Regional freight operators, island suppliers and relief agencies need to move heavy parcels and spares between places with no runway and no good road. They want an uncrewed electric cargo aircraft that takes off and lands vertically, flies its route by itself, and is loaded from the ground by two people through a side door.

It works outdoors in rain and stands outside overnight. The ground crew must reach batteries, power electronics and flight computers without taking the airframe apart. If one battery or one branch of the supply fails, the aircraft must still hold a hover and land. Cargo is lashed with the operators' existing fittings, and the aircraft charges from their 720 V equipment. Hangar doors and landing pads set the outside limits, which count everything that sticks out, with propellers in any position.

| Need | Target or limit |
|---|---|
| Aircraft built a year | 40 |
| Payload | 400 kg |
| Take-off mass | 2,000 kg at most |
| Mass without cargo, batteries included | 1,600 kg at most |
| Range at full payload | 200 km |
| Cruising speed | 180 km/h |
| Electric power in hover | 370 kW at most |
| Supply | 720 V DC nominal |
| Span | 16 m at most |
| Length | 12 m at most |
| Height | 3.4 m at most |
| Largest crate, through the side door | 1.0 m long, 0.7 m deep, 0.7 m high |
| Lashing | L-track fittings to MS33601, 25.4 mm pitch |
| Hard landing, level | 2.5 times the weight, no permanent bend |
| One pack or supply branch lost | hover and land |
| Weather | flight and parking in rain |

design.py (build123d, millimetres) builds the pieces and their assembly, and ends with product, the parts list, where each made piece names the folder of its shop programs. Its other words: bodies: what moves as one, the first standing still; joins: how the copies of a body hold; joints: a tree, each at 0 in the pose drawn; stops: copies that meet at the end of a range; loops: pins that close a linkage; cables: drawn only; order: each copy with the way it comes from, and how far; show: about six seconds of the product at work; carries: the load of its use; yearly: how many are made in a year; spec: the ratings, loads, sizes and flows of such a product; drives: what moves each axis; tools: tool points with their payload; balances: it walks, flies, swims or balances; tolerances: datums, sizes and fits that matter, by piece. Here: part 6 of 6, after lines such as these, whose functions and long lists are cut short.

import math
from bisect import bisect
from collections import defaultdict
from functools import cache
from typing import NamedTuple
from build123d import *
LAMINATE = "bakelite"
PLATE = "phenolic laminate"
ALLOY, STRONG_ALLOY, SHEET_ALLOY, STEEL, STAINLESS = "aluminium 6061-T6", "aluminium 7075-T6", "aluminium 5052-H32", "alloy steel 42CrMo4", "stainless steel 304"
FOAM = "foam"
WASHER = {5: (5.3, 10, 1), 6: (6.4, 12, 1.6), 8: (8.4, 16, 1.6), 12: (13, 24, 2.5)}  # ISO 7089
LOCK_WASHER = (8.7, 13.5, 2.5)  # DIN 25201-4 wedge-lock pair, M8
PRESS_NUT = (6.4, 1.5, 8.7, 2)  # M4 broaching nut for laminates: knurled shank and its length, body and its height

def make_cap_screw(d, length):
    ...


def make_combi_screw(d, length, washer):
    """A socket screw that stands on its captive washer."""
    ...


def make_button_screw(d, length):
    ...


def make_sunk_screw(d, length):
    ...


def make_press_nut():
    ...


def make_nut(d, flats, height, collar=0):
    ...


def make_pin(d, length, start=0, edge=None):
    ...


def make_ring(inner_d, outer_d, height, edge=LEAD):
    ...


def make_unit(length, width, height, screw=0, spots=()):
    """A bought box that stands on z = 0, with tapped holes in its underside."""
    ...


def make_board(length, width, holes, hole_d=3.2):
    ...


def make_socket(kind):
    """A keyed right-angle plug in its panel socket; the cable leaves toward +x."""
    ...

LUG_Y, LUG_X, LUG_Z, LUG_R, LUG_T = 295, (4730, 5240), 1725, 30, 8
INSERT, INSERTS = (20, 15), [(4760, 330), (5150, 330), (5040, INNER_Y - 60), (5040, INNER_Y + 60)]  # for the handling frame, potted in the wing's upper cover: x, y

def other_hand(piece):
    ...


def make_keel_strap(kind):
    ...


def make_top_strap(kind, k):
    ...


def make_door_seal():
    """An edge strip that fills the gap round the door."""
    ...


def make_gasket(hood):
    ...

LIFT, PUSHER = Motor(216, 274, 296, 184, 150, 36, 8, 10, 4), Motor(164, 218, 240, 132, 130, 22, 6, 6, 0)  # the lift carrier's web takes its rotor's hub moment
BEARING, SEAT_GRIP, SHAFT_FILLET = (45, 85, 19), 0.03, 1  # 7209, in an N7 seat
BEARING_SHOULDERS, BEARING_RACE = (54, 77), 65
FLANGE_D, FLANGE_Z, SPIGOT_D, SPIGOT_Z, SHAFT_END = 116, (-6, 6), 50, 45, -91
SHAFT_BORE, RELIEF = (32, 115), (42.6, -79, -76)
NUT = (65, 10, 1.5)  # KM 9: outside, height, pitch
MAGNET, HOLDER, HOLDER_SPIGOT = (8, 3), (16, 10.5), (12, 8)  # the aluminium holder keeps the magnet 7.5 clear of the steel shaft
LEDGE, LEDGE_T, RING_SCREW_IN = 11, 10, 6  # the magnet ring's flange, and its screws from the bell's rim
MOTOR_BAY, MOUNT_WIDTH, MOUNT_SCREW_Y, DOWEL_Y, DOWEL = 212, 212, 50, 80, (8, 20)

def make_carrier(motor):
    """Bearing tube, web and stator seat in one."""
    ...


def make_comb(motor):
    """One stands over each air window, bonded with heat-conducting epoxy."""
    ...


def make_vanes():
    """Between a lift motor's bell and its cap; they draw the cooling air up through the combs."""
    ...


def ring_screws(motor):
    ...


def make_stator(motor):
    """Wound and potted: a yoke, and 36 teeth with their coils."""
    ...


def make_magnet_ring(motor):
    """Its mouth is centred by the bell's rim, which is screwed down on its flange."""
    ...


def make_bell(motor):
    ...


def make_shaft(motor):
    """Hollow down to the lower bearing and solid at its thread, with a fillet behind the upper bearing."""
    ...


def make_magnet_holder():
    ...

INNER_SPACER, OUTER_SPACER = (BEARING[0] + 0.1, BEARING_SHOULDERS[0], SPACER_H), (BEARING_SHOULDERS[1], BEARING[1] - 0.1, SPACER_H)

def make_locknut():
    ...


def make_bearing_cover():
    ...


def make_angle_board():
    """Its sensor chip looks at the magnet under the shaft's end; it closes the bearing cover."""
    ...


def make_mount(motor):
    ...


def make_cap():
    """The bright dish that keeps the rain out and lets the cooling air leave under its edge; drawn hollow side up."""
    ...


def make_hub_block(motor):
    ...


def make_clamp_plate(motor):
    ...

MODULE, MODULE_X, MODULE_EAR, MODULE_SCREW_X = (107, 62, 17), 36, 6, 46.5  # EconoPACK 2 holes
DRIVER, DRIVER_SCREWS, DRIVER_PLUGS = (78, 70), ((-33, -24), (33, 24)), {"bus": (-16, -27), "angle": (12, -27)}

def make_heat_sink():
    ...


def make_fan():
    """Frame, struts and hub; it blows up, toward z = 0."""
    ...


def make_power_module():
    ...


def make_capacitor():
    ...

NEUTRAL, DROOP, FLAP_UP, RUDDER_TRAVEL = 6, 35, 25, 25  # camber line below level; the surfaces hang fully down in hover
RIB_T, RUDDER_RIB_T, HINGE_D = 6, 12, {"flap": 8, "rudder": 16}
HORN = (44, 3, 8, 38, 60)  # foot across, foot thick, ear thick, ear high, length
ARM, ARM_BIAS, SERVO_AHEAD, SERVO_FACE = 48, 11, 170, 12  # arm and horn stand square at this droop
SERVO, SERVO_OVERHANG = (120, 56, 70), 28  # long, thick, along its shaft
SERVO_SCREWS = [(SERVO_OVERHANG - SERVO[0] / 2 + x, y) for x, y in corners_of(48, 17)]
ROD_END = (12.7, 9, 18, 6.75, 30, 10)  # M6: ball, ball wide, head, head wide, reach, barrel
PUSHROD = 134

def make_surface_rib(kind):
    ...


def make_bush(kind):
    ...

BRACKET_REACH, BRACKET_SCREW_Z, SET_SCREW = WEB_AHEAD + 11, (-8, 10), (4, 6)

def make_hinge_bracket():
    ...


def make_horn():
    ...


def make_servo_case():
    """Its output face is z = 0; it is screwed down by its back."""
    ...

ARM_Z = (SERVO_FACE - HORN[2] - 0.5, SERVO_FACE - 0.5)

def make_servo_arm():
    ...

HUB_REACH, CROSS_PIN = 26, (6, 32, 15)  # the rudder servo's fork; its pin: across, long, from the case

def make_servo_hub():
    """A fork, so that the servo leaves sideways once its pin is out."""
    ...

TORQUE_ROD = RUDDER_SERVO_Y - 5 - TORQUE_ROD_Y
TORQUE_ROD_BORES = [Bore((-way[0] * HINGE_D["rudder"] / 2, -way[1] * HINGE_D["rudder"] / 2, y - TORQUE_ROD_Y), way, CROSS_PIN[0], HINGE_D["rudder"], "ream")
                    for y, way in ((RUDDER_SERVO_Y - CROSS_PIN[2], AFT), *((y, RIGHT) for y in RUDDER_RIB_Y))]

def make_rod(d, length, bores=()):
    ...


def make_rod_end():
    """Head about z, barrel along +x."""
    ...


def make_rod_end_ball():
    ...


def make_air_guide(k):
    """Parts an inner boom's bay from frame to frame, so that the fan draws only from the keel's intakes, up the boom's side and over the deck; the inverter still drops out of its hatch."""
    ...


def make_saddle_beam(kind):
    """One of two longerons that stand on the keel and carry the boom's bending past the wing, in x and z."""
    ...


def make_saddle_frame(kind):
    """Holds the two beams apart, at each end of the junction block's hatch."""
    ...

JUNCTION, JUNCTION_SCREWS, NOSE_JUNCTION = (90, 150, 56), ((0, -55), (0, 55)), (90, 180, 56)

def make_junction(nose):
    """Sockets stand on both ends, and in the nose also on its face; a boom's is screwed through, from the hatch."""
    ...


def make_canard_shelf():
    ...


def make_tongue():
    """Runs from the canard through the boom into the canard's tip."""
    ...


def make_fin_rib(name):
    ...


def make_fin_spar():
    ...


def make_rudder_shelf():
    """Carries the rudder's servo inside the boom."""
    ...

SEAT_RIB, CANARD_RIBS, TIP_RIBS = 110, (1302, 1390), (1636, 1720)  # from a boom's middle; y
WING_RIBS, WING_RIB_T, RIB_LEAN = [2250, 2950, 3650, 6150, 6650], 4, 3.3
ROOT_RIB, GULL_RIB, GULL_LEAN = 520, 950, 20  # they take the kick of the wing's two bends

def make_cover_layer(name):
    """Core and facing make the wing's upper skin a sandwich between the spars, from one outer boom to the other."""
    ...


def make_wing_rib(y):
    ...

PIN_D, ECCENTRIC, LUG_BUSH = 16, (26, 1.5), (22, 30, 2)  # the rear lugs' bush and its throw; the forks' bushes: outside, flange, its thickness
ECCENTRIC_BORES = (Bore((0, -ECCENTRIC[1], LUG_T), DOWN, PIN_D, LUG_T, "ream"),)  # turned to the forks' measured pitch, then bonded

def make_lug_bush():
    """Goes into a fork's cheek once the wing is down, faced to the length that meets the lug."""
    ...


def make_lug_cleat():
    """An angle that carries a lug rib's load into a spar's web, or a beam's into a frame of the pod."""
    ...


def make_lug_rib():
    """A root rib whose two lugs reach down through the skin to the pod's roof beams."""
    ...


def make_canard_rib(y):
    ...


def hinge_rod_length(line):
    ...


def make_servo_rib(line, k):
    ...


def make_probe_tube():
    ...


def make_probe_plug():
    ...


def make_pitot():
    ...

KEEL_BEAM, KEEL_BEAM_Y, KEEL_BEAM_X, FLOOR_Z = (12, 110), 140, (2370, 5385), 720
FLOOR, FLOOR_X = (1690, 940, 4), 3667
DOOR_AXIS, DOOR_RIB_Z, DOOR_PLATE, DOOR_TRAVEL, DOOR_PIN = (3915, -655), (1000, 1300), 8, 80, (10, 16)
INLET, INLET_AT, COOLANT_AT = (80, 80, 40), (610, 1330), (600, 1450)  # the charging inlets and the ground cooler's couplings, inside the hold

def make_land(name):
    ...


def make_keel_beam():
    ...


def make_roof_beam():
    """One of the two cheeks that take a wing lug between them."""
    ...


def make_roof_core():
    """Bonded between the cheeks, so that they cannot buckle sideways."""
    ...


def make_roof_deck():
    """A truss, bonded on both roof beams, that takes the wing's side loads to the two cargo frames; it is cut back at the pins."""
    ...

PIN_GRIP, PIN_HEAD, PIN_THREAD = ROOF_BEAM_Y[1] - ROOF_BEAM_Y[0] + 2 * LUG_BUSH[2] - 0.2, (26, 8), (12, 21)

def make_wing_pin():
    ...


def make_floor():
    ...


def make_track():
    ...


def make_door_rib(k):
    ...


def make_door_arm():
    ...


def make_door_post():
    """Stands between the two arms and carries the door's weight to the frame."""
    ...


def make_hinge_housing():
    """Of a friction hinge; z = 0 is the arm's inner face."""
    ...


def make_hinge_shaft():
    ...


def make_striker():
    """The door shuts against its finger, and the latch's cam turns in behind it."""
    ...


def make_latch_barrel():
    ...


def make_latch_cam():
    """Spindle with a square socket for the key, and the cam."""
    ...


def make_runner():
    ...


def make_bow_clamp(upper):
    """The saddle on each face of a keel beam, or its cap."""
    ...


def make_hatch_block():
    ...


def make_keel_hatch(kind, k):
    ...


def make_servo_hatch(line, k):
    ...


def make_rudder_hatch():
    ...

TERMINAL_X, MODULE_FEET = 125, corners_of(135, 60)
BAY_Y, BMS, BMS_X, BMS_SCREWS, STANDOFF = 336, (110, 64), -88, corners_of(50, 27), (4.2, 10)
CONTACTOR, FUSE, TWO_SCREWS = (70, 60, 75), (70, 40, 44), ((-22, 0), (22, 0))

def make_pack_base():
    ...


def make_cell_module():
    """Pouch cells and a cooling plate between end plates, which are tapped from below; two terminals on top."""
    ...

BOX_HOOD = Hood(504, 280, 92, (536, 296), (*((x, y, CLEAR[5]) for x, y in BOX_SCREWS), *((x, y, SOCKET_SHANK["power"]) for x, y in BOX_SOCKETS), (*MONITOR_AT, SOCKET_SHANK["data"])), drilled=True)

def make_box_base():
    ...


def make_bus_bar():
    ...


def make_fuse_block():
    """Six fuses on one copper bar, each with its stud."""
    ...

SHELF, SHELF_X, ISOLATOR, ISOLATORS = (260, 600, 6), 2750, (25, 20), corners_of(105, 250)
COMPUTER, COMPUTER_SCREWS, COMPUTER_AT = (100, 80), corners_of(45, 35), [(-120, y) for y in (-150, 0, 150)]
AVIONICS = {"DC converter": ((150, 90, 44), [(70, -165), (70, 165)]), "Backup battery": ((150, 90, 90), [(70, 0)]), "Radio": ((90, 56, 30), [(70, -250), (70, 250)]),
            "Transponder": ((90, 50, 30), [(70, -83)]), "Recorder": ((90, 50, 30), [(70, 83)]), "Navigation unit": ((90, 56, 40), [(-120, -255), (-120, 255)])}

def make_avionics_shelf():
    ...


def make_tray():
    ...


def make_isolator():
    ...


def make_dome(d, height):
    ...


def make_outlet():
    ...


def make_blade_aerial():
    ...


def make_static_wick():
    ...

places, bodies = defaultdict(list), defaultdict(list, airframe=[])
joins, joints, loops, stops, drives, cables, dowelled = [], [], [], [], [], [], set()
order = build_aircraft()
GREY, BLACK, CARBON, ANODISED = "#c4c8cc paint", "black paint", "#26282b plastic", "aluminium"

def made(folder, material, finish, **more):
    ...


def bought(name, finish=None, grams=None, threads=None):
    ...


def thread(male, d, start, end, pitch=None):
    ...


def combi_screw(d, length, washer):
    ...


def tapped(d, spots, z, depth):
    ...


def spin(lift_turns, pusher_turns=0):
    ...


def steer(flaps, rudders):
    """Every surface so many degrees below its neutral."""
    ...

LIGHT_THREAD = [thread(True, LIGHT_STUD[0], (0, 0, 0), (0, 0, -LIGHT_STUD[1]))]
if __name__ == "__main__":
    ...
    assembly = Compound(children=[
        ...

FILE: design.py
        *[at * make_keel_hatch("inner", 1) for at in places["Inner keel hatch 2"]],  # Inner keel hatch 2
        *[at * make_keel_hatch("inner", 2) for at in places["Inner keel hatch 3"]],  # Inner keel hatch 3
        *[at * make_keel_hatch("inner", 3) for at in places["Inner keel hatch 4"]],  # Inner keel hatch 4
        *[at * make_keel_hatch("outer", 0) for at in places["Outer keel hatch 1"]],  # Outer keel hatch 1
        *[at * make_keel_hatch("outer", 1) for at in places["Outer keel hatch 2"]],  # Outer keel hatch 2
        *[at * make_rudder_hatch() for at in places["Starboard rudder hatch"]],  # Starboard rudder hatch
        *[at * make_servo_hatch("wing", 0) for at in places["Starboard inner wing hatch"]],  # Starboard inner wing hatch
        *[at * make_servo_hatch("wing", 1) for at in places["Starboard outer wing hatch"]],  # Starboard outer wing hatch
        *[at * make_servo_hatch("canard", 0) for at in places["Starboard inner canard hatch"]],  # Starboard inner canard hatch
        *[at * make_servo_hatch("canard", 1) for at in places["Starboard outer canard hatch"]],  # Starboard outer canard hatch
        *[at * other_hand(make_rudder_hatch()) for at in places["Port rudder hatch"]],  # Port rudder hatch
        *[at * other_hand(make_servo_hatch("wing", 0)) for at in places["Port inner wing hatch"]],  # Port inner wing hatch
        *[at * other_hand(make_servo_hatch("wing", 1)) for at in places["Port outer wing hatch"]],  # Port outer wing hatch
        *[at * other_hand(make_servo_hatch("canard", 0)) for at in places["Port inner canard hatch"]],  # Port inner canard hatch
        *[at * other_hand(make_servo_hatch("canard", 1)) for at in places["Port outer canard hatch"]],  # Port outer canard hatch
        *[at * make_hatch_block() for at in places["Hatch block"]],  # Hatch block
        *[at * make_lug_cleat() for at in places["Lug cleat"]],  # Lug cleat
        *[at * make_roof_core() for at in places["Roof beam core"]],  # Roof beam core
        *[at * make_wing_rib(WING_RIBS[0]) for at in places["Wing rib 1"]],  # Wing rib 1
        *[at * make_wing_rib(WING_RIBS[1]) for at in places["Wing rib 2"]],  # Wing rib 2
        *[at * make_wing_rib(WING_RIBS[2]) for at in places["Wing rib 3"]],  # Wing rib 3
        *[at * make_wing_rib(WING_RIBS[3]) for at in places["Wing rib 4"]],  # Wing rib 4
        *[at * make_wing_rib(WING_RIBS[4]) for at in places["Wing rib 5"]],  # Wing rib 5
        *[at * make_servo_rib("wing", 0) for at in places["Wing servo rib 1"]],  # Wing servo rib 1
        *[at * make_servo_rib("wing", 1) for at in places["Wing servo rib 2"]],  # Wing servo rib 2
        *[at * make_rod(HINGE_D["flap"], hinge_rod_length("wing")) for at in places["Wing hinge rod"]],  # Wing hinge rod
        *[at * make_servo_rib("canard", 0) for at in places["Canard servo rib 1"]],  # Canard servo rib 1
        *[at * make_servo_rib("canard", 1) for at in places["Canard servo rib 2"]],  # Canard servo rib 2
        *[at * make_rod(HINGE_D["flap"], hinge_rod_length("canard")) for at in places["Canard hinge rod"]],  # Canard hinge rod
        *[at * make_lug_rib() for at in places["Lug rib"]],  # Lug rib
        *[at * make_roof_beam() for at in places["Roof beam"]],  # Roof beam
        *[at * make_canard_rib(CANARD_RIBS[0]) for at in places["Canard seat rib"]],  # Canard seat rib
        *[at * make_canard_rib(TIP_RIBS[0]) for at in places["Canard tip rib"]],  # Canard tip rib
        *[at * make_surface_rib("flap") for at in places["Flap rib"]],  # Flap rib
        *[at * make_bush("flap") for at in places["Flap bush"]],  # Flap bush
        *[at * make_surface_rib("rudder") for at in places["Rudder rib"]],  # Rudder rib
        *[at * make_bush("rudder") for at in places["Rudder bush"]],  # Rudder bush
        *[at * make_fin_rib("lower") for at in places["Lower fin rib"]],  # Lower fin rib
        *[at * make_fin_rib("upper") for at in places["Upper fin rib"]],  # Upper fin rib
        *[at * make_door_rib(0) for at in places["Lower door rib"]],  # Lower door rib
        *[at * make_door_rib(1) for at in places["Upper door rib"]],  # Upper door rib
        *[at * make_fin_spar() for at in places["Fin spar"]],  # Fin spar
        *[at * make_rudder_shelf() for at in places["Rudder shelf"]],  # Rudder shelf
        *[at * make_keel_beam() for at in places["Keel beam"]],  # Keel beam
        *[at * make_keel_strap("inner") for at in places["Inner right keel strap"]],  # Inner right keel strap
        *[at * other_hand(make_keel_strap("inner")) for at in places["Inner left keel strap"]],  # Inner left keel strap
        *[at * make_top_strap("inner", 0) for at in places["Inner top strap 1"]],  # Inner top strap 1
        *[at * make_top_strap("inner", 1) for at in places["Inner top strap 2"]],  # Inner top strap 2
        *[at * make_top_strap("inner", 2) for at in places["Inner top strap 3"]],  # Inner top strap 3
        *[at * make_top_strap("inner", 3) for at in places["Inner top strap 4"]],  # Inner top strap 4
        *[at * make_saddle_beam("inner") for at in places["Inner saddle beam"]],  # Inner saddle beam
        *[at * make_saddle_frame("inner") for at in places["Inner saddle frame"]],  # Inner saddle frame
        *[at * make_keel_hatch("inner", 4) for at in places["Inner keel hatch 5"]],  # Inner keel hatch 5
        *[at * make_keel_strap("outer") for at in places["Outer right keel strap"]],  # Outer right keel strap
        *[at * other_hand(make_keel_strap("outer")) for at in places["Outer left keel strap"]],  # Outer left keel strap
        *[at * make_top_strap("outer", 0) for at in places["Outer top strap 1"]],  # Outer top strap 1
        *[at * make_top_strap("outer", 1) for at in places["Outer top strap 2"]],  # Outer top strap 2
        *[at * make_saddle_beam("outer") for at in places["Outer saddle beam"]],  # Outer saddle beam
        *[at * make_saddle_frame("outer") for at in places["Outer saddle frame"]],  # Outer saddle frame
        *[at * make_keel_hatch("outer", 2) for at in places["Outer keel hatch 3"]],  # Outer keel hatch 3
        *[at * make_land("fore") for at in places["Starboard fore land"]],  # Starboard fore land
        *[at * other_hand(make_land("fore")) for at in places["Port fore land"]],  # Port fore land
        *[at * make_land("aft") for at in places["Starboard aft land"]],  # Starboard aft land
        *[at * other_hand(make_land("aft")) for at in places["Port aft land"]],  # Port aft land
        *[at * make_land("upper bay") for at in places["Starboard upper bay land"]],  # Starboard upper bay land
        *[at * other_hand(make_land("upper bay")) for at in places["Port upper bay land"]],  # Port upper bay land
        *[at * make_land("lower bay") for at in places["Starboard lower bay land"]],  # Starboard lower bay land
        *[at * other_hand(make_land("lower bay")) for at in places["Port lower bay land"]],  # Port lower bay land
        *[at * make_land("upper hold") for at in places["Starboard upper hold land"]],  # Starboard upper hold land
        *[at * make_land("lower hold") for at in places["Starboard lower hold land"]],  # Starboard lower hold land
        *[at * make_land("belly") for at in places["Starboard belly land"]],  # Starboard belly land
        *[at * other_hand(make_land("belly")) for at in places["Port belly land"]],  # Port belly land
        *[at * make_land("nose") for at in places["Nose land"]],  # Nose land
        *[at * make_cover_layer("core") for at in places["Wing cover core"]],  # Wing cover core
        *[at * make_cover_layer("facing") for at in places["Wing cover facing"]],  # Wing cover facing
        *[at * make_wing_rib(ROOT_RIB) for at in places["Wing root rib"]],  # Wing root rib
        *[at * make_wing_rib(GULL_RIB) for at in places["Wing gull rib"]],  # Wing gull rib
        *[at * make_roof_deck() for at in places["Roof deck"]],  # Roof deck
        *[at * make_rod(ECCENTRIC[0], LUG_T, ECCENTRIC_BORES) for at in places["Eccentric bush"]],  # Eccentric bush
        *[at * make_comb(LIFT) for at in places["Lift fin comb"]],  # Lift fin comb
        *[at * make_comb(PUSHER) for at in places["Pusher fin comb"]],  # Pusher fin comb
        *[at * make_vanes() for at in places["Fan vanes"]],  # Fan vanes
        *[at * make_magnet_holder() for at in places["Magnet holder"]],  # Magnet holder
        *[at * make_gasket(BOX_HOOD) for at in places["Box gasket"]],  # Box gasket
        *[at * make_socket("coolant") for at in places["Coolant socket"]],  # Coolant socket
        *[at * make_outlet() for at in places["Vent outlet"]],  # Vent outlet
        *[at * make_junction(True) for at in places["Nose junction block"]],  # Nose junction block
        *[at * make_lug_bush() for at in places["Lug bush"]],  # Lug bush
        *[at * make_ring(10, *INSERT) for at in places["Wing insert"]],  # Wing insert
        *[at * make_door_seal() for at in places["Door seal"]],  # Door seal
        *[at * make_dome(56, 24) for at in places["Roof aerial"]],  # Roof aerial
        *[at * make_pin(*DOWEL) for at in places["Dowel"]],  # Dowel
        *[at * make_pin(*SET_SCREW, -SET_SCREW[1]) for at in places["Set screw M4x6"]],  # Set screw M4x6
        *[at * make_ring(*WASHER[8], edge=0.1) for at in places["Washer M8"]],  # Washer M8
        *[at * make_sunk_screw(6, 20) for at in places["Sunk screw M6x20"]],  # Sunk screw M6x20
        *[at * make_cap_screw(4, 35) for at in places["Screw M4x35"]],  # Screw M4x35
        *[at * make_cap_screw(4, 65) for at in places["Screw M4x65"]],  # Screw M4x65
        *[at * make_cap_screw(4, 70) for at in places["Screw M4x70"]],  # Screw M4x70
        *[at * make_cap_screw(5, 25) for at in places["Screw M5x25"]],  # Screw M5x25
        *[at * make_cap_screw(8, 25) for at in places["Screw M8x25"]],  # Screw M8x25
        *[at * make_floor() for at in places["Cargo floor"]],  # Cargo floor
        *[at * make_avionics_shelf() for at in places["Avionics shelf"]],  # Avionics shelf
        *[at * make_box_base() for at in places["Box base"]],  # Box base
        *[at * make_door_post() for at in places["Door post"]],  # Door post
        *[at * make_bus_bar() for at in places["Bus bar"]],  # Bus bar
        *[at * make_canard_shelf() for at in places["Canard shelf"]],  # Canard shelf
        *[at * make_door_arm() for at in places["Door arm"]],  # Door arm
        *[at * make_striker() for at in places["Door striker"]],  # Door striker
        *[at * make_bow_clamp(True) for at in places["Bow saddle"]],  # Bow saddle
        *[at * make_bow_clamp(False) for at in places["Bow cap"]],  # Bow cap
        *[at * make_pack_base() for at in places["Pack base"]],  # Pack base
        *[at * make_tray() for at in places["Avionics tray"]],  # Avionics tray
        *[at * make_mount(LIFT) for at in places["Lift mount"]],  # Lift mount
        *[at * make_clamp_plate(LIFT) for at in places["Lift clamp plate"]],  # Lift clamp plate
        *[at * make_carrier(LIFT) for at in places["Lift carrier"]],  # Lift carrier
        *[at * make_bell(LIFT) for at in places["Lift bell"]],  # Lift bell
        *[at * make_shaft(LIFT) for at in places["Lift shaft"]],  # Lift shaft
        *[at * make_hub_block(LIFT) for at in places["Lift hub block"]],  # Lift hub block
        *[at * make_stator(LIFT) for at in places["Lift stator"]],  # Lift stator
        *[at * make_magnet_ring(LIFT) for at in places["Lift magnet ring"]],  # Lift magnet ring
        *[at * make_mount(PUSHER) for at in places["Pusher mount"]],  # Pusher mount
        *[at * make_clamp_plate(PUSHER) for at in places["Pusher clamp plate"]],  # Pusher clamp plate
        *[at * make_carrier(PUSHER) for at in places["Pusher carrier"]],  # Pusher carrier
        *[at * make_bell(PUSHER) for at in places["Pusher bell"]],  # Pusher bell
        *[at * make_shaft(PUSHER) for at in places["Pusher shaft"]],  # Pusher shaft
        *[at * make_hub_block(PUSHER) for at in places["Pusher hub block"]],  # Pusher hub block
        *[at * make_stator(PUSHER) for at in places["Pusher stator"]],  # Pusher stator
        *[at * make_magnet_ring(PUSHER) for at in places["Pusher magnet ring"]],  # Pusher magnet ring
        *[at * make_ring(*INNER_SPACER) for at in places["Inner spacer"]],  # Inner spacer
        *[at * make_ring(*OUTER_SPACER) for at in places["Outer spacer"]],  # Outer spacer
        *[at * make_bearing_cover() for at in places["Bearing cover"]],  # Bearing cover
        *[at * make_cap() for at in places["Motor cap"]],  # Motor cap
        *[at * make_wing_pin() for at in places["Wing pin"]],  # Wing pin
        *[at * make_probe_plug() for at in places["Probe plug"]],  # Probe plug
        *[at * make_probe_tube() for at in places["Probe tube"]],  # Probe tube
        *[at * make_runner() for at in places["Runner"]],  # Runner
        *[at * make_rod(HINGE_D["rudder"], TORQUE_ROD, tuple(TORQUE_ROD_BORES)) for at in places["Torque rod"]],  # Torque rod
        *[at * make_tongue() for at in places["Canard tongue"]],  # Canard tongue
        *[at * make_track() for at in places["Cargo track"]],  # Cargo track
        *[at * make_hinge_bracket() for at in places["Hinge bracket"]],  # Hinge bracket
        *[at * make_horn() for at in places["Horn"]],  # Horn
        *[at * make_heat_sink() for at in places["Heat sink"]],  # Heat sink
        *[at * make_air_guide(1) for at in places["Air guide 1"]],  # Air guide 1
        *[at * make_air_guide(2) for at in places["Air guide 2"]],  # Air guide 2
        *[at * make_air_guide(3) for at in places["Air guide 3"]],  # Air guide 3
        *[at * make_angle_board() for at in places["Angle board"]],  # Angle board
        *[at * make_board(*DRIVER, DRIVER_SCREWS) for at in places["Driver board"]],  # Driver board
        *[at * make_board(*BMS, tuple(BMS_SCREWS)) for at in places["Battery board"]],  # Battery board
        *[at * make_board(*COMPUTER, tuple(COMPUTER_SCREWS)) for at in places["Flight computer board"]],  # Flight computer board
        *[at * make_ring(BEARING_RACE + 0.1, *BEARING[1:]) for at in places["Bearing outer ring"]],  # Bearing outer ring
        *[at * make_ring(BEARING[0], BEARING_RACE - 0.1, BEARING[2], edge=1.1) for at in places["Bearing inner ring"]],  # Bearing inner ring
        *[at * make_locknut() for at in places["Locknut"]],  # Locknut
        *[at * make_pin(*MAGNET, edge=0.15) for at in places["Sensor magnet"]],  # Sensor magnet
        *[at * make_ring(3, *STANDOFF, edge=0.1) for at in places["Standoff"]],  # Standoff
        *[at * make_power_module() for at in places["Power module"]],  # Power module
        *[at * make_capacitor() for at in places["Link capacitor"]],  # Link capacitor
        *[at * make_socket("power") for at in places["Power socket"]],  # Power socket
        *[at * make_socket("data") for at in places["Data socket"]],  # Data socket
        *[at * make_junction(False) for at in places["Junction block"]],  # Junction block
        *[at * make_servo_case() for at in places["Servo case"]],  # Servo case
        *[at * make_servo_arm() for at in places["Servo arm"]],  # Servo arm
        *[at * make_servo_hub() for at in places["Servo hub"]],  # Servo hub
        *[at * make_rod_end() for at in places["Rod end"]],  # Rod end
        *[at * make_rod_end_ball() for at in places["Rod end ball"]],  # Rod end ball
        *[at * make_pin(6, PUSHROD, -PUSHROD) for at in places["Pushrod"]],  # Pushrod
        *[at * make_nut(6, 10, 3) for at in places["Thin nut M6"]],  # Thin nut M6
        *[at * make_nut(8, 13, 4) for at in places["Thin nut M8"]],  # Thin nut M8
        *[at * make_nut(12, 18, 10.8, 3.6) for at in places["Locknut M12"]],  # Locknut M12
        *[at * make_ring(*WASHER[5], edge=0.1) for at in places["Washer M5"]],  # Washer M5
        *[at * make_ring(*WASHER[12], edge=0.1) for at in places["Washer M12"]],  # Washer M12
        *[at * make_pin(*CROSS_PIN[:2]) for at in places["Cross pin"]],  # Cross pin
        *[at * make_pin(*DOOR_PIN) for at in places["Door pin"]],  # Door pin
        *[at * make_latch_barrel() for at in places["Latch barrel"]],  # Latch barrel
        *[at * make_latch_cam() for at in places["Latch cam"]],  # Latch cam
        *[at * make_cell_module() for at in places["Cell module"]],  # Cell module
        *[at * make_unit(*FUSE, 4, TWO_SCREWS) for at in places["Pack fuse"]],  # Pack fuse
        *[at * make_unit(*CONTACTOR, 4, TWO_SCREWS) for at in places["Contactor"]],  # Contactor
        *[at * make_fuse_block() for at in places["Fuse block"]],  # Fuse block
        *[at * make_unit(*FUSE, 4, TWO_SCREWS) for at in places["Insulation monitor"]],  # Insulation monitor
        *[at * make_unit(*FUSE, 4, TWO_SCREWS) for at in places["Precharge unit"]],  # Precharge unit
        *[at * make_unit(*INLET, 4, TWO_SCREWS) for at in places["Charging inlet"]],  # Charging inlet
        *[at * make_isolator() for at in places["Bar insulator"]],  # Bar insulator
        *[at * make_socket("vent") for at in places["Pack vent"]],  # Pack vent
        *[at * make_fan() for at in places["Inverter fan"]],  # Inverter fan
        *[at * make_press_nut() for at in places["Press nut M4"]],  # Press nut M4
        *[at * make_hinge_housing() for at in places["Door hinge housing"]],  # Door hinge housing
        *[at * make_hinge_shaft() for at in places["Door hinge shaft"]],  # Door hinge shaft
        *[at * make_isolator() for at in places["Isolator"]],  # Isolator
        *[at * make_unit(*AVIONICS["DC converter"][0], 4, TWO_SCREWS) for at in places["DC converter"]],  # DC converter
        *[at * make_unit(*AVIONICS["Backup battery"][0], 4, TWO_SCREWS) for at in places["Backup battery"]],  # Backup battery
        *[at * make_unit(*AVIONICS["Radio"][0], 4, TWO_SCREWS) for at in places["Radio"]],  # Radio
        *[at * make_unit(*AVIONICS["Transponder"][0], 4, TWO_SCREWS) for at in places["Transponder"]],  # Transponder
        *[at * make_unit(*AVIONICS["Recorder"][0], 4, TWO_SCREWS) for at in places["Recorder"]],  # Recorder
        *[at * make_unit(*AVIONICS["Navigation unit"][0], 4, TWO_SCREWS) for at in places["Navigation unit"]],  # Navigation unit
        *[at * make_pitot() for at in places["Pitot head"]],  # Pitot head
        *[at * make_dome(80, 42) for at in places["Satellite aerial"]],  # Satellite aerial
        *[at * make_dome(104, 70) for at in places["Link aerial"]],  # Link aerial
        *[at * make_blade_aerial() for at in places["Blade aerial"]],  # Blade aerial
        *[at * make_unit(110, 80, 40) for at in places["Radar altimeter"]],  # Radar altimeter
        *[at * make_dome(70, 50) for at in places["Landing camera"]],  # Landing camera
        *[at * make_unit(50, 36, 22) for at in places["Arming plug"]],  # Arming plug
        *[at * make_static_wick() for at in places["Static wick"]],  # Static wick
        *[at * make_cap_screw(4, 16) for at in places["Screw M4x16"]],  # Screw M4x16
        *[at * make_cap_screw(3, 8) for at in places["Screw M3x8"]],  # Screw M3x8
        *[at * make_cap_screw(4, 12) for at in places["Screw M4x12"]],  # Screw M4x12
        *[at * make_combi_screw(5, 10, WASHER[5]) for at in places["Combi screw M5x10"]],  # Combi screw M5x10
        *[at * make_cap_screw(8, 16) for at in places["Screw M8x16"]],  # Screw M8x16
        *[at * make_sunk_screw(6, 12) for at in places["Sunk screw M6x12"]],  # Sunk screw M6x12
        *[at * make_cap_screw(6, 12) for at in places["Screw M6x12"]],  # Screw M6x12
        *[at * make_combi_screw(6, 12, WASHER[6]) for at in places["Combi screw M6x12"]],  # Combi screw M6x12
        *[at * make_sunk_screw(4, 12) for at in places["Sunk screw M4x12"]],  # Sunk screw M4x12
        *[at * make_cap_screw(4, 8) for at in places["Screw M4x8"]],  # Screw M4x8
        *[at * make_combi_screw(5, 12, WASHER[5]) for at in places["Combi screw M5x12"]],  # Combi screw M5x12
        *[at * make_cap_screw(5, 16) for at in places["Screw M5x16"]],  # Screw M5x16
        *[at * make_combi_screw(5, 16, WASHER[5]) for at in places["Combi screw M5x16"]],  # Combi screw M5x16
        *[at * make_cap_screw(4, 75) for at in places["Screw M4x75"]],  # Screw M4x75
        *[at * make_cap_screw(5, 14) for at in places["Screw M5x14"]],  # Screw M5x14
        *[at * make_cap_screw(12, 80) for at in places["Screw M12x80"]],  # Screw M12x80
        *[at * make_combi_screw(8, 45, LOCK_WASHER) for at in places["Lock screw M8x45"]],  # Lock screw M8x45
        *[at * make_button_screw(4, 8) for at in places["Button screw M4x8"]],  # Button screw M4x8
        *[at * make_combi_screw(8, 20, LOCK_WASHER) for at in places["Lock screw M8x20"]],  # Lock screw M8x20
        *[at * make_combi_screw(8, 25, LOCK_WASHER) for at in places["Lock screw M8x25"]],  # Lock screw M8x25
        *[at * make_cap_screw(6, 16) for at in places["Screw M6x16"]],  # Screw M6x16
        *[at * make_sunk_screw(3, 10) for at in places["Sunk screw M3x10"]],  # Sunk screw M3x10

        *[at * make_combi_screw(6, 20, WASHER[6]) for at in places["Combi screw M6x20"]],  # Combi screw M6x20
        *[at * make_cap_screw(10, 35) for at in places["Screw M10x35"]],  # Screw M10x35
        *[at * make_cap_screw(12, 35) for at in places["Screw M12x35"]],  # Screw M12x35
        *[at * make_combi_screw(8, 80, LOCK_WASHER) for at in places["Lock screw M8x80"]],  # Lock screw M8x80
        *[at * make_button_screw(4, 10) for at in places["Button screw M4x10"]],  # Button screw M4x10
    ])

product = {
    "name": "Uncrewed lift-and-cruise cargo aircraft",
    "yearly": 40,
    "balances": True,
    "pieces": {
        "Wing upper skin": made("wing_upper_skin", LAMINATE, GREY),
        "Canard upper skin": made("canard_upper_skin", LAMINATE, GREY),
        "Starboard canard tip upper skin": made("starboard_canard_tip_upper_skin", LAMINATE, GREY),
        "Port canard tip upper skin": made("port_canard_tip_upper_skin", LAMINATE, GREY),
        "Right-hand rotor upper shell": made("right_hand_rotor_upper_shell", LAMINATE, BLACK),
        "Left-hand rotor upper shell": made("left_hand_rotor_upper_shell", LAMINATE, BLACK),
        "Right-hand pusher upper shell": made("right_hand_pusher_upper_shell", LAMINATE, BLACK),
        "Left-hand pusher upper shell": made("left_hand_pusher_upper_shell", LAMINATE, BLACK),
        "Wing lower skin": made("wing_lower_skin", LAMINATE, GREY),
        "Canard lower skin": made("canard_lower_skin", LAMINATE, GREY),
        "Starboard canard tip lower skin": made("starboard_canard_tip_lower_skin", LAMINATE, GREY),
        "Port canard tip lower skin": made("port_canard_tip_lower_skin", LAMINATE, GREY),
        "Right-hand rotor lower shell": made("right_hand_rotor_lower_shell", LAMINATE, BLACK),
        "Left-hand rotor lower shell": made("left_hand_rotor_lower_shell", LAMINATE, BLACK),
        "Right-hand pusher lower shell": made("right_hand_pusher_lower_shell", LAMINATE, BLACK),
        "Left-hand pusher lower shell": made("left_hand_pusher_lower_shell", LAMINATE, BLACK),
        "Starboard inner boom outboard side": made("starboard_inner_boom_outboard_side", LAMINATE, GREY),
        "Starboard inner boom inboard side": made("starboard_inner_boom_inboard_side", LAMINATE, GREY),
        "Port inner boom outboard side": made("port_inner_boom_outboard_side", LAMINATE, GREY),
        "Port inner boom inboard side": made("port_inner_boom_inboard_side", LAMINATE, GREY),
        "Inner keel": made("inner_keel", LAMINATE, BLACK),
        "Inner front crown": made("inner_front_crown", LAMINATE, GREY),
        "Inner front fitting": made("inner_front_fitting", STRONG_ALLOY, ANODISED),
        "Inner rear crown": made("inner_rear_crown", LAMINATE, GREY),
        "Inner rear fitting": made("inner_rear_fitting", STRONG_ALLOY, ANODISED),
        "Inner boom frame 1": made("inner_boom_frame_1", LAMINATE, CARBON),
        "Inner boom frame 2": made("inner_boom_frame_2", PLATE, CARBON),
        "Inner boom frame 3": made("inner_boom_frame_3", PLATE, CARBON),
        "Inner boom frame 4": made("inner_boom_frame_4", PLATE, CARBON),
        "Inner boom frame 5": made("inner_boom_frame_5", PLATE, CARBON),
        "Inner boom frame 6": made("inner_boom_frame_6", PLATE, CARBON),
        "Inner boom frame 7": made("inner_boom_frame_7", PLATE, CARBON),
        "Inner boom frame 8": made("inner_boom_frame_8", PLATE, CARBON),
        "Inner boom frame 9": made("inner_boom_frame_9", PLATE, CARBON),
        "Inner boom frame 10": made("inner_boom_frame_10", PLATE, CARBON),
        "Inner boom frame 11": made("inner_boom_frame_11", PLATE, CARBON),
        "Inner boom frame 12": made("inner_boom_frame_12", PLATE, CARBON),
        "Inner boom frame 13": made("inner_boom_frame_13", PLATE, CARBON),
        "Inner boom frame 14": made("inner_boom_frame_14", PLATE, CARBON),
        "Inner boom frame 15": made("inner_boom_frame_15", LAMINATE, CARBON),
        "Inner boom frame 16": made("inner_boom_frame_16", PLATE, CARBON),
        "Inner saddle plate": made("inner_saddle_plate", PLATE, CARBON),
        "Inner seat rib": made("inner_seat_rib", PLATE, CARBON),
        "Starboard outer boom outboard side": made("starboard_outer_boom_outboard_side", LAMINATE, GREY),
        "Starboard outer boom inboard side": made("starboard_outer_boom_inboard_side", LAMINATE, GREY),
        "Port outer boom outboard side": made("port_outer_boom_outboard_side", LAMINATE, GREY),
        "Port outer boom inboard side": made("port_outer_boom_inboard_side", LAMINATE, GREY),
        "Outer keel": made("outer_keel", LAMINATE, BLACK),
        "Outer front crown": made("outer_front_crown", LAMINATE, GREY),
        "Outer front fitting": made("outer_front_fitting", STRONG_ALLOY, ANODISED),
        "Outer rear crown": made("outer_rear_crown", LAMINATE, GREY),
        "Outer rear fitting": made("outer_rear_fitting", STRONG_ALLOY, ANODISED),
        "Outer boom frame 1": made("outer_boom_frame_1", LAMINATE, CARBON),
        "Outer boom frame 2": made("outer_boom_frame_2", PLATE, CARBON),
        "Outer boom frame 3": made("outer_boom_frame_3", PLATE, CARBON),
        "Outer boom frame 4": made("outer_boom_frame_4", PLATE, CARBON),
        "Outer boom frame 5": made("outer_boom_frame_5", PLATE, CARBON),
        "Outer boom frame 6": made("outer_boom_frame_6", PLATE, CARBON),
        "Outer boom frame 7": made("outer_boom_frame_7", PLATE, CARBON),
        "Outer boom frame 8": made("outer_boom_frame_8", LAMINATE, CARBON),
        "Outer saddle plate": made("outer_saddle_plate", PLATE, CARBON),
        "Outer seat rib": made("outer_seat_rib", PLATE, CARBON),
        "Pod front crown": made("pod_front_crown", LAMINATE, GREY),
        "Wing front spar": made("wing_front_spar", LAMINATE, CARBON),
        "Canard front spar": made("canard_front_spar", LAMINATE, CARBON),
        "Front bow": made("front_bow", STRONG_ALLOY, BLACK),
        "Starboard front shoe": made("starboard_front_shoe", "PA12", BLACK),
        "Starboard front cuff": made("starboard_front_cuff", "PA12", BLACK),
        "Port front shoe": made("port_front_shoe", "PA12", BLACK),
        "Port front cuff": made("port_front_cuff", "PA12", BLACK),
        "Pod rear crown": made("pod_rear_crown", LAMINATE, GREY),
        "Wing rear spar": made("wing_rear_spar", LAMINATE, CARBON),
        "Canard rear spar": made("canard_rear_spar", LAMINATE, CARBON),
        "Rear bow": made("rear_bow", STRONG_ALLOY, BLACK),
        "Starboard rear shoe": made("starboard_rear_shoe", "PA12", BLACK),
        "Starboard rear cuff": made("starboard_rear_cuff", "PA12", BLACK),
        "Port rear shoe": made("port_rear_shoe", "PA12", BLACK),
        "Port rear cuff": made("port_rear_cuff", "PA12", BLACK),
        "Starboard pod side": made("starboard_pod_side", LAMINATE, GREY),
        "Starboard floor rail": made("starboard_floor_rail", ALLOY, ANODISED),
        "Starboard navigation light": bought("navigation and strobe light, green, 28 V 8 W", "#1e9e4a plastic", 60, LIGHT_THREAD),
        "Port pod side": made("port_pod_side", LAMINATE, GREY),
        "Port floor rail": made("port_floor_rail", ALLOY, ANODISED),
        "Port navigation light": bought("navigation and strobe light, red, 28 V 8 W", "#d2281e plastic", 60, LIGHT_THREAD),
        "Deck rail": made("deck_rail", ALLOY, ANODISED),
        "Nose panel": made("nose_panel", LAMINATE, BLACK),
        "Belly": made("belly", LAMINATE, BLACK),
        "Starboard panel": made("starboard_panel", LAMINATE, BLACK),
        "Fore panel": made("fore_panel", LAMINATE, BLACK),
        "Cargo door": made("cargo_door", LAMINATE, BLACK),
        "Aft panel": made("aft_panel", LAMINATE, BLACK),
        "Nose frame": made("nose_frame", LAMINATE, CARBON),
        "Battery frame": made("battery_frame", LAMINATE, CARBON),
        "Front cargo frame": made("front_cargo_frame", LAMINATE, CARBON),
        "Rear cargo frame": made("rear_cargo_frame", LAMINATE, CARBON),
        "Rear frame": made("rear_frame", LAMINATE, CARBON),
        "Inverter frame": made("inverter_frame", LAMINATE, CARBON),
        "Tail frame": made("tail_frame", LAMINATE, CARBON),
        "Inner aileron skin": made("inner_aileron_skin", LAMINATE, GREY),
        "Outer aileron skin": made("outer_aileron_skin", LAMINATE, GREY),
        "Elevator skin": made("elevator_skin", LAMINATE, GREY),
        "Rudder skin": made("rudder_skin", LAMINATE, GREY),
        "Spinner": made("spinner", LAMINATE, GREY),
        "Inverter cover": made("inverter_cover", LAMINATE, "dark grey plastic"),
        "Pack cover": made("pack_cover", LAMINATE, "dark grey plastic"),
        "Box cover": made("box_cover", LAMINATE, "dark grey plastic"),
        "Computer cover": made("computer_cover", LAMINATE, "dark grey plastic"),
        "Inverter gasket": made("inverter_gasket", FOAM, "black rubber"),
        "Pack gasket": made("pack_gasket", FOAM, "black rubber"),
        "Inner keel hatch 1": made("inner_keel_hatch_1", LAMINATE, BLACK),
        "Inner keel hatch 2": made("inner_keel_hatch_2", LAMINATE, BLACK),
        "Inner keel hatch 3": made("inner_keel_hatch_3", LAMINATE, BLACK),
        "Inner keel hatch 4": made("inner_keel_hatch_4", LAMINATE, BLACK),
        "Outer keel hatch 1": made("outer_keel_hatch_1", LAMINATE, BLACK),
        "Outer keel hatch 2": made("outer_keel_hatch_2", LAMINATE, BLACK),
        "Starboard rudder hatch": made("starboard_rudder_hatch", LAMINATE, GREY),
        "Starboard inner wing hatch": made("starboard_inner_wing_hatch", LAMINATE, GREY),
        "Starboard outer wing hatch": made("starboard_outer_wing_hatch", LAMINATE, GREY),
        "Starboard inner canard hatch": made("starboard_inner_canard_hatch", LAMINATE, GREY),
        "Starboard outer canard hatch": made("starboard_outer_canard_hatch", LAMINATE, GREY),
        "Port rudder hatch": made("port_rudder_hatch", LAMINATE, GREY),
        "Port inner wing hatch": made("port_inner_wing_hatch", LAMINATE, GREY),
        "Port outer wing hatch": made("port_outer_wing_hatch", LAMINATE, GREY),
        "Port inner canard hatch": made("port_inner_canard_hatch", LAMINATE, GREY),
        "Port outer canard hatch": made("port_outer_canard_hatch", LAMINATE, GREY),
        "Hatch block": made("hatch_block", ALLOY, ANODISED),
        "Lug cleat": made("lug_cleat", ALLOY, ANODISED),
        "Roof beam core": made("roof_beam_core", PLATE, CARBON),
        "Wing rib 1": made("wing_rib_1", PLATE, CARBON),
        "Wing rib 2": made("wing_rib_2", PLATE, CARBON),
        "Wing rib 3": made("wing_rib_3", PLATE, CARBON),
        "Wing rib 4": made("wing_rib_4", PLATE, CARBON),
        "Wing rib 5": made("wing_rib_5", PLATE, CARBON),
        "Wing servo rib 1": made("wing_servo_rib_1", PLATE, CARBON),
        "Wing servo rib 2": made("wing_servo_rib_2", PLATE, CARBON),
        "Wing hinge rod": made("wing_hinge_rod", STAINLESS, STAINLESS),
        "Canard servo rib 1": made("canard_servo_rib_1", PLATE, CARBON),
        "Canard servo rib 2": made("canard_servo_rib_2", PLATE, CARBON),
        "Canard hinge rod": made("canard_hinge_rod", STAINLESS, STAINLESS),
        "Lug rib": made("lug_rib", STRONG_ALLOY, ANODISED),
        "Roof beam": made("roof_beam", STRONG_ALLOY, ANODISED),
        "Canard seat rib": made("canard_seat_rib", STRONG_ALLOY, ANODISED),
        "Canard tip rib": made("canard_tip_rib", PLATE, CARBON),
        "Flap rib": made("flap_rib", ALLOY, ANODISED),
        "Flap bush": bought("flanged PTFE-lined bush 8x10", "phosphor bronze", 3),
        "Rudder rib": made("rudder_rib", ALLOY, ANODISED),
        "Rudder bush": bought("flanged PTFE-lined bush 16x18", "phosphor bronze", 3),
        "Lower fin rib": made("lower_fin_rib", ALLOY, ANODISED),
        "Upper fin rib": made("upper_fin_rib", ALLOY, ANODISED),
        "Lower door rib": made("lower_door_rib", PLATE, CARBON),
        "Upper door rib": made("upper_door_rib", PLATE, CARBON),
        "Fin spar": made("fin_spar", PLATE, CARBON),
        "Rudder shelf": made("rudder_shelf", PLATE, CARBON),
        "Keel beam": made("keel_beam", PLATE, CARBON),
        "Cargo floor": made("cargo_floor", PLATE, CARBON),
        "Avionics shelf": made("avionics_shelf", PLATE, CARBON),
        "Box base": made("box_base", ALLOY, ANODISED),
        "Door post": made("door_post", ALLOY, ANODISED),
        "Bus bar": made("bus_bar", "copper", "copper"),
        "Canard shelf": made("canard_shelf", STRONG_ALLOY, ANODISED),
        "Door arm": made("door_arm", ALLOY, ANODISED),
        "Door striker": made("door_striker", ALLOY, ANODISED),
        "Bow saddle": made("bow_saddle", STRONG_ALLOY, ANODISED),
        "Bow cap": made("bow_cap", STRONG_ALLOY, ANODISED),
        "Pack base": made("pack_base", ALLOY, ANODISED),
        "Avionics tray": made("avionics_tray", ALLOY, ANODISED),
        "Lift mount": made("lift_mount", STRONG_ALLOY, ANODISED),
        "Lift clamp plate": made("lift_clamp_plate", ALLOY, ANODISED),
        "Lift carrier": made("lift_carrier", ALLOY, ANODISED),
        "Lift bell": made("lift_bell", ALLOY, ANODISED),
        "Lift shaft": made("lift_shaft", STEEL, "zinc steel", threads=[thread(True, BEARING[0], (0, 0, SHAFT_END), (0, 0, RELIEF[1]), NUT[2])]),
        "Lift hub block": made("lift_hub_block", ALLOY, ANODISED),
        "Lift stator": bought("frameless outer-rotor motor, stator 274 x 56 with two PT1000, flanged rotor, 720 V 60 kW peak", "copper", 7400),
        "Lift magnet ring": bought("frameless outer-rotor motor, stator 274 x 56 with two PT1000, flanged rotor, 720 V 60 kW peak", "blackened steel", 5400, tapped(5, ring_screws(LIFT), FLANGE_Z[1], -LEDGE_T)),
        "Pusher mount": made("pusher_mount", ALLOY, ANODISED),
        "Pusher clamp plate": made("pusher_clamp_plate", ALLOY, ANODISED),
        "Pusher carrier": made("pusher_carrier", ALLOY, ANODISED),
        "Pusher bell": made("pusher_bell", ALLOY, ANODISED),
        "Pusher shaft": made("pusher_shaft", STEEL, "zinc steel", threads=[thread(True, BEARING[0], (0, 0, SHAFT_END), (0, 0, RELIEF[1]), NUT[2])]),
        "Pusher hub block": made("pusher_hub_block", ALLOY, ANODISED),
        "Pusher stator": bought("frameless outer-rotor motor, stator 218 x 56 with two PT1000, flanged rotor, 720 V 70 kW peak", "copper", 5100),
        "Pusher magnet ring": bought("frameless outer-rotor motor, stator 218 x 56 with two PT1000, flanged rotor, 720 V 70 kW peak", "blackened steel", 4300, tapped(5, ring_screws(PUSHER), FLANGE_Z[1], -LEDGE_T)),
        "Inner spacer": made("inner_spacer", STEEL, "steel"),
        "Outer spacer": made("outer_spacer", STEEL, "steel"),
        "Bearing cover": made("bearing_cover", ALLOY, ANODISED),
        "Motor cap": made("motor_cap", SHEET_ALLOY, "aluminium"),
        "Wing pin": made("wing_pin", STEEL, "zinc steel", threads=[thread(True, PIN_THREAD[0], (0, 0, -PIN_GRIP - PIN_THREAD[1]), (0, 0, -PIN_GRIP - 3))]),
        "Probe plug": made("probe_plug", ALLOY, ANODISED),
        "Probe tube": made("probe_tube", ALLOY, GREY),
        "Runner": made("runner", ALLOY, BLACK),
        "Torque rod": made("torque_rod", STEEL, "zinc steel"),
        "Canard tongue": made("canard_tongue", STRONG_ALLOY, ANODISED),
        "Cargo track": made("cargo_track", ALLOY, ANODISED),
        "Hinge bracket": made("hinge_bracket", ALLOY, ANODISED),
        "Horn": made("horn", ALLOY, ANODISED),
        "Heat sink": made("heat_sink", "aluminium 6063-T6", ANODISED),
        "Air guide 1": made("air_guide_1", SHEET_ALLOY, ANODISED),
        "Air guide 2": made("air_guide_2", SHEET_ALLOY, ANODISED),
        "Air guide 3": made("air_guide_3", SHEET_ALLOY, ANODISED),
        "Inner right keel strap": made("inner_right_keel_strap", LAMINATE, CARBON),
        "Inner left keel strap": made("inner_left_keel_strap", LAMINATE, CARBON),
        "Inner top strap 1": made("inner_top_strap_1", LAMINATE, CARBON),
        "Inner top strap 2": made("inner_top_strap_2", LAMINATE, CARBON),
        "Inner top strap 3": made("inner_top_strap_3", LAMINATE, CARBON),
        "Inner top strap 4": made("inner_top_strap_4", LAMINATE, CARBON),
        "Inner saddle beam": made("inner_saddle_beam", PLATE, CARBON),
        "Inner saddle frame": made("inner_saddle_frame", PLATE, CARBON),
        "Inner keel hatch 5": made("inner_keel_hatch_5", LAMINATE, BLACK),
        "Outer right keel strap": made("outer_right_keel_strap", LAMINATE, CARBON),
        "Outer left keel strap": made("outer_left_keel_strap", LAMINATE, CARBON),
        "Outer top strap 1": made("outer_top_strap_1", LAMINATE, CARBON),
        "Outer top strap 2": made("outer_top_strap_2", LAMINATE, CARBON),
        "Outer saddle beam": made("outer_saddle_beam", PLATE, CARBON),
        "Outer saddle frame": made("outer_saddle_frame", PLATE, CARBON),
        "Outer keel hatch 3": made("outer_keel_hatch_3", LAMINATE, BLACK),
        "Starboard fore land": made("starboard_fore_land", LAMINATE, CARBON),
        "Port fore land": made("port_fore_land", LAMINATE, CARBON),
        "Starboard aft land": made("starboard_aft_land", LAMINATE, CARBON),
        "Port aft land": made("port_aft_land", LAMINATE, CARBON),
        "Starboard upper bay land": made("starboard_upper_bay_land", LAMINATE, CARBON),
        "Port upper bay land": made("port_upper_bay_land", LAMINATE, CARBON),
        "Starboard lower bay land": made("starboard_lower_bay_land", LAMINATE, CARBON),
        "Port lower bay land": made("port_lower_bay_land", LAMINATE, CARBON),
        "Starboard upper hold land": made("starboard_upper_hold_land", LAMINATE, CARBON),
        "Starboard lower hold land": made("starboard_lower_hold_land", LAMINATE, CARBON),
        "Starboard belly land": made("starboard_belly_land", LAMINATE, CARBON),
        "Port belly land": made("port_belly_land", LAMINATE, CARBON),
        "Nose land": made("nose_land", LAMINATE, CARBON),
        "Wing cover core": made("wing_cover_core", FOAM, "dark grey plastic"),
        "Wing cover facing": made("wing_cover_facing", LAMINATE, CARBON),
        "Wing root rib": made("wing_root_rib", PLATE, CARBON),
        "Wing gull rib": made("wing_gull_rib", PLATE, CARBON),
        "Roof deck": made("roof_deck", PLATE, CARBON),
        "Eccentric bush": made("eccentric_bush", STAINLESS, STAINLESS),
        "Lift fin comb": made("lift_fin_comb", "aluminium 6063-T6", ANODISED),
        "Pusher fin comb": made("pusher_fin_comb", "aluminium 6063-T6", ANODISED),
        "Fan vanes": made("fan_vanes", ALLOY, ANODISED),
        "Magnet holder": made("magnet_holder", ALLOY, ANODISED),
        "Box gasket": made("box_gasket", FOAM, "black rubber"),
        "Angle board": made("angle_board", "FR4", "green plastic"),
        "Driver board": made("driver_board", "FR4", "green plastic"),
        "Battery board": made("battery_board", "FR4", "green plastic"),
        "Flight computer board": made("flight_computer_board", "FR4", "green plastic"),
        "Bearing outer ring": bought("angular-contact ball bearing 7209 BEGAP, sealed, universally matched, light preload", "steel", 260),
        "Bearing inner ring": bought("angular-contact ball bearing 7209 BEGAP, sealed, universally matched, light preload", "steel", 160),
        "Locknut": bought("bearing locknut KM 9, self-locking", "steel", 120, [thread(False, BEARING[0], (0, 0, 0), (0, 0, NUT[1]), NUT[2])]),
        "Sensor magnet": bought("diametrically magnetised NdFeB magnet 8 x 3", "steel", 1.1),
        "Standoff": bought("STANDOFF M3x10"),
        "Power module": bought("SiC six-pack power module with isolated gate drivers and current sensors, 1200 V 200 A", "black plastic", 180, tapped(3, DRIVER_SCREWS, MODULE[2], -9)),
        "Link capacitor": bought("film DC-link capacitor 900 V 140 uF with built-in 470 kohm discharge resistor", "#3a5f9a plastic", 330),
        "Power socket": bought("shielded high-voltage plug and socket with interlock, two or three poles, 1000 V 150 A, 250 A for a minute", "#e8641b plastic", 160),
        "Data socket": bought("keyed 12-pole plug and socket, 28 V and CAN", "black plastic", 25),
        "Junction block": bought("28 V and CAN junction block, two isolated halves, a keyed socket and a resettable fuse for each way", "black plastic", 450),
        "Servo case": bought("sealed brushless servo, 28 V, 200:1, 60 N m, output angle sensor", "dark grey paint", 1500, tapped(5, SERVO_SCREWS, -SERVO[2], 12)),
        "Servo arm": bought("sealed brushless servo, 28 V, 200:1, 60 N m, output angle sensor", "steel", 120, tapped(6, [(ARM, 0)], ARM_Z[0], HORN[2])),
        "Servo hub": bought("sealed brushless servo, 28 V, 200:1, 60 N m, output angle sensor", "steel", 100),
        "Rod end": bought("rod end M6, PTFE-lined", "steel", 22, [thread(False, 6, (ROD_END[4], 0, 0), (ROD_END[4] - 15, 0, 0))]),
        "Rod end ball": bought("rod end M6, PTFE-lined", "steel", 5),
        "Pushrod": bought("ROD M6x134"),
        "Thin nut M6": bought("ISO4035 M6"),
        "Thin nut M8": bought("ISO4035 M8"),
        "Locknut M12": bought("ISO7040 M12"),
        "Washer M5": bought("ISO7089 M5"),
        "Washer M12": bought("ISO7089 M12"),
        "Cross pin": bought("ISO2338 6x32"),
        "Door pin": bought("ISO2338 10x16"),
        "Latch barrel": bought("quarter-turn latch with detent", "black paint", 50),
        "Latch cam": bought("quarter-turn latch with detent", "blackened steel", 60),
        "Cell module": bought("lithium-ion cell module 49S, 180 V 40 Ah, with cooling plate, thermistors and cell monitor", "#2f5d8c plastic", 27000, tapped(6, MODULE_FEET, 0, 18)),
        "Pack fuse": bought("pyrotechnic fuse with current sensor, 1000 V 300 A", "white plastic", 320, tapped(4, TWO_SCREWS, 0, 12)),
        "Contactor": bought("sealed two-pole contactor 900 V 300 A, 600 A for a minute, coil 28 V 28 ohm", "black plastic", 700, tapped(4, TWO_SCREWS, 0, 12)),
        "Fuse block": bought("fuse block, six ways on one bar, M6 studs, 1000 V, 10 to 250 A", "white plastic", 900, tapped(4, TWO_SCREWS, 0, 12)),
        "Insulation monitor": bought("insulation monitor 1000 V, 28 V and CAN", "black plastic", 120, tapped(4, TWO_SCREWS, 0, 12)),
        "Precharge unit": bought("two-pole precharge relay with 200 ohm resistor, 1000 V, coil 28 V 200 ohm", "black plastic", 200, tapped(4, TWO_SCREWS, 0, 12)),
        "Charging inlet": bought("DC charging inlet with charge controller, isolating relay and cap, 1000 V 125 A, 28 V and CAN", "black plastic", 600, tapped(4, TWO_SCREWS, 0, 12)),
        "Bar insulator": bought("stand-off insulator 25 x 20, M6, 1000 V", "#a02c20 plastic", 22, tapped(6, [(0, 0)], 0, 8) + tapped(6, [(0, 0)], ISOLATOR[1], -8)),
        "Pack vent": bought("breather and burst disc with an elbow for a 30 duct", "stainless steel 304", 90),
        "Inverter fan": bought("axial fan 80 x 38, 28 V 20 W", "black plastic", 180),
        "Press nut M4": bought("broaching nut M4 for laminates, knurled shank", "steel", 1, [thread(False, 4, (0, 0, -PRESS_NUT[1]), (0, 0, PRESS_NUT[3]))]),
        "Door hinge housing": bought("friction hinge cartridge with knurled ends, 15 N m", "zinc steel", 60),
        "Door hinge shaft": bought("friction hinge cartridge with knurled ends, 15 N m", "steel", 25),
        "Isolator": bought("rubber isolator 25 x 20, M6", "black rubber", 25, tapped(6, [(0, 0)], 0, 8) + tapped(6, [(0, 0)], ISOLATOR[1], -8)),
        "DC converter": bought("DC converter 720 V to 28 V, 1.5 kW", "dark grey paint", 1100, tapped(4, TWO_SCREWS, 0, 12)),
        "Backup battery": bought("backup battery 28 V 10 Ah with protection, thermistor and two diode outputs", "dark grey paint", 2200, tapped(4, TWO_SCREWS, 0, 12)),
        "Radio": bought("command radio 28 V 20 W", "dark grey paint", 220, tapped(4, TWO_SCREWS, 0, 12)),
        "Transponder": bought("ADS-B transponder 28 V", "dark grey paint", 180, tapped(4, TWO_SCREWS, 0, 12)),
        "Recorder": bought("flight recorder 28 V", "dark grey paint", 250, tapped(4, TWO_SCREWS, 0, 12)),
        "Navigation unit": bought("satellite receiver with inertial unit and magnetometer, 28 V", "dark grey paint", 280, tapped(4, TWO_SCREWS, 0, 12)),
        "Pitot head": bought("heated air-data head 28 V 60 W", "dark grey paint", 280),
        "Satellite aerial": bought("satellite navigation aerial", "white plastic", 200),
        "Link aerial": bought("satellite link aerial", "dark grey plastic", 350),
        "Blade aerial": bought("blade aerial", "black plastic", 90),
        "Radar altimeter": bought("radar altimeter 28 V 6 W", "black plastic", 300),
        "Landing camera": bought("downward camera 28 V 4 W", "black plastic", 180),
        "Arming plug": bought("arming plug and socket for the interlock loop, 28 V", "black plastic", 60),
        "Coolant socket": bought("twin dry-break coolant coupling 8", "#2f5d8c plastic", 70),
        "Vent outlet": bought("flanged through-skin outlet for a 30 duct", "stainless steel 304", 25),
        "Nose junction block": bought("28 V 60 A and CAN junction block, a keyed socket and a resettable fuse for each way", "black plastic", 700, tapped(4, JUNCTION_SCREWS, 0, 12)),
        "Lug bush": bought("flanged bronze bush 16x22", "phosphor bronze", 17),
        "Wing insert": bought("potted insert M10 for sandwich panels", "blackened steel", 20, tapped(10, [(0, 0)], 0, INSERT[1])),
        "Door seal": {**bought("EPDM edge seal, by the metre", "black rubber", 50), "material": "rubber EPDM"},
        "Roof aerial": bought("satellite navigation aerial, low", "white plastic", 90),
        "Dowel": bought("ISO2338 8x20"),
        "Set screw M4x6": bought("ISO4026 M4x6"),
        "Washer M8": bought("ISO7089 M8"),
        "Sunk screw M6x20": bought("ISO10642 M6x20"),
        "Screw M4x35": bought("ISO4762 M4x35"),
        "Screw M4x65": bought("ISO4762 M4x65"),
        "Screw M4x70": bought("ISO4762 M4x70"),
        "Screw M5x25": bought("ISO4762 M5x25"),
        "Screw M8x25": bought("ISO4762 M8x25"),
        "Static wick": bought("static wick", "black plastic", 8),
        "Screw M4x16": bought("ISO4762 M4x16"),
        "Screw M3x8": bought("ISO4762 M3x8"),
        "Screw M4x12": bought("ISO4762 M4x12"),
        "Combi screw M5x10": combi_screw(5, 10, WASHER[5]),
        "Screw M8x16": bought("ISO4762 M8x16"),
        "Sunk screw M6x12": bought("ISO10642 M6x12"),
        "Screw M6x12": bought("ISO4762 M6x12"),
        "Combi screw M6x12": combi_screw(6, 12, WASHER[6]),
        "Sunk screw M4x12": bought("ISO10642 M4x12"),
        "Screw M4x8": bought("ISO4762 M4x8"),
        "Combi screw M5x12": combi_screw(5, 12, WASHER[5]),
        "Screw M5x16": bought("ISO4762 M5x16"),
        "Combi screw M5x16": combi_screw(5, 16, WASHER[5]),
        "Screw M4x75": bought("ISO4762 M4x75"),
        "Screw M5x14": bought("ISO4762 M5x14"),
        "Screw M12x80": bought("ISO4762 M12x80"),
        "Lock screw M8x45": combi_screw(8, 45, LOCK_WASHER),
        "Button screw M4x8": bought("ISO7380 M4x8"),
        "Lock screw M8x20": combi_screw(8, 20, LOCK_WASHER),
        "Lock screw M8x25": combi_screw(8, 25, LOCK_WASHER),
        "Screw M6x16": bought("ISO4762 M6x16"),
        "Sunk screw M3x10": bought("ISO10642 M3x10"),
        "Combi screw M6x20": combi_screw(6, 20, WASHER[6]),
        "Screw M10x35": bought("ISO4762 M10x35"),
        "Screw M12x35": bought("ISO4762 M12x35"),
        "Lock screw M8x80": combi_screw(8, 80, LOCK_WASHER),
        "Button screw M4x10": bought("ISO7380 M4x10"),
    },
    "bodies": dict(bodies),
    "joins": joins,
    # The dowels' holes are reamed through frame and plate together, once the screws have drawn them up
    "tolerances": {"together": [list(pair) for pair in sorted(dowelled)]},
    "joints": joints,
    "loops": loops,
    "stops": stops,
    "drives": drives,
    "tools": [{"on": "Cargo floor-1", "at": [FLOOR_X + FLOOR[0] / 2, 0, FLOOR_Z + FLOOR[2]], "payload_kg": 400}],
    "carries": [{"on": ["Cargo floor-1"], "newtons": 3924}],
    # 720 V: six packs of 196 cells in series, 86 A each in a hover, through pyrotechnic fuse (300 A) and two-pole contactor (2 x 25 mm2) to six buses, one fuse block each.
    #   Five buses feed a pair of opposite lift rotors each (inner front with the other side's outer rear, twice; outer front with the other side's inner rear, twice; both middle ones), the sixth the pod's pusher;
    #   the booms' pushers, the converters and the charging inlets hang on different buses. Every inverter (106 A at peak) has its own fuse (100 A) and cable (2 x 10 mm2).
    #   Ties (2 x 16 mm2) join the buses in a ring, so an open pack costs no motor, and a short circuit blows two ties and costs one pair. Every cable's way is fused: packs 250 A, ties and inlets 125 A.
    #   The first battery board to start closes its precharge relay, and its contactor once the inverters report 95% of the pack's voltage (1.1 s); the others follow.
    # 28 V: two rails, each with its converter (54 A, 2 x 10 mm2), nose junction block, CAN bus and arming loop; the backup battery stands behind both. Both rails and buses reach
    #   the three flight computers, each battery board (which works its contactor, precharge relay and fuse), and each driver board (which reads its motor's angle board and winding
    #   thermometers) with its fan. The ten servos, lights, air-data head, sensors, radios, insulation monitors and the inlets' charge controllers are shared out between the rails.
    # Stop: each of the two arming plugs feeds all contactor coils and enables the gate drivers; with both out no motor has power. An inlet feeds the coils alone while it charges.
    #   Once the contactors are open, each link capacitor empties through its own resistor.
    # The 720 V floats, watched by the two insulation monitors in turn; the cables' screens bond pack bases, box bases, heat sinks and motor carriers to one another.
    # The packs warm by 15 K in a flight, and are cooled on the ground.
    "cables": cables,
    "order": order,
    "show": [
        {"move": {"door latch": 90}, "seconds": 0.2},
        {"move": {"cargo door": DOOR_TRAVEL}, "seconds": 0.7},
        {"move": {"cargo door": 0}, "seconds": 0.7},
        {"move": {"door latch": 0}, "seconds": 0.2},
        {"move": spin(3), "seconds": 1.5, "steady": True},
        {"move": {**spin(6, 4), **steer(-FLAP_UP, RUDDER_TRAVEL)}, "seconds": 1.5, "steady": True},
        {"move": {**spin(7, 8), **steer(15, -RUDDER_TRAVEL)}, "seconds": 1, "steady": True},
        {"move": {**spin(7, 12), **steer(0, 0)}, "seconds": 1, "steady": True},
    ],
    # 2,000 kg at take-off less 400 kg of payload
    "spec": {"grams": 1_600_000, "volts": 720, "watts": 370_000, "size": [None, 14500, None]},
}
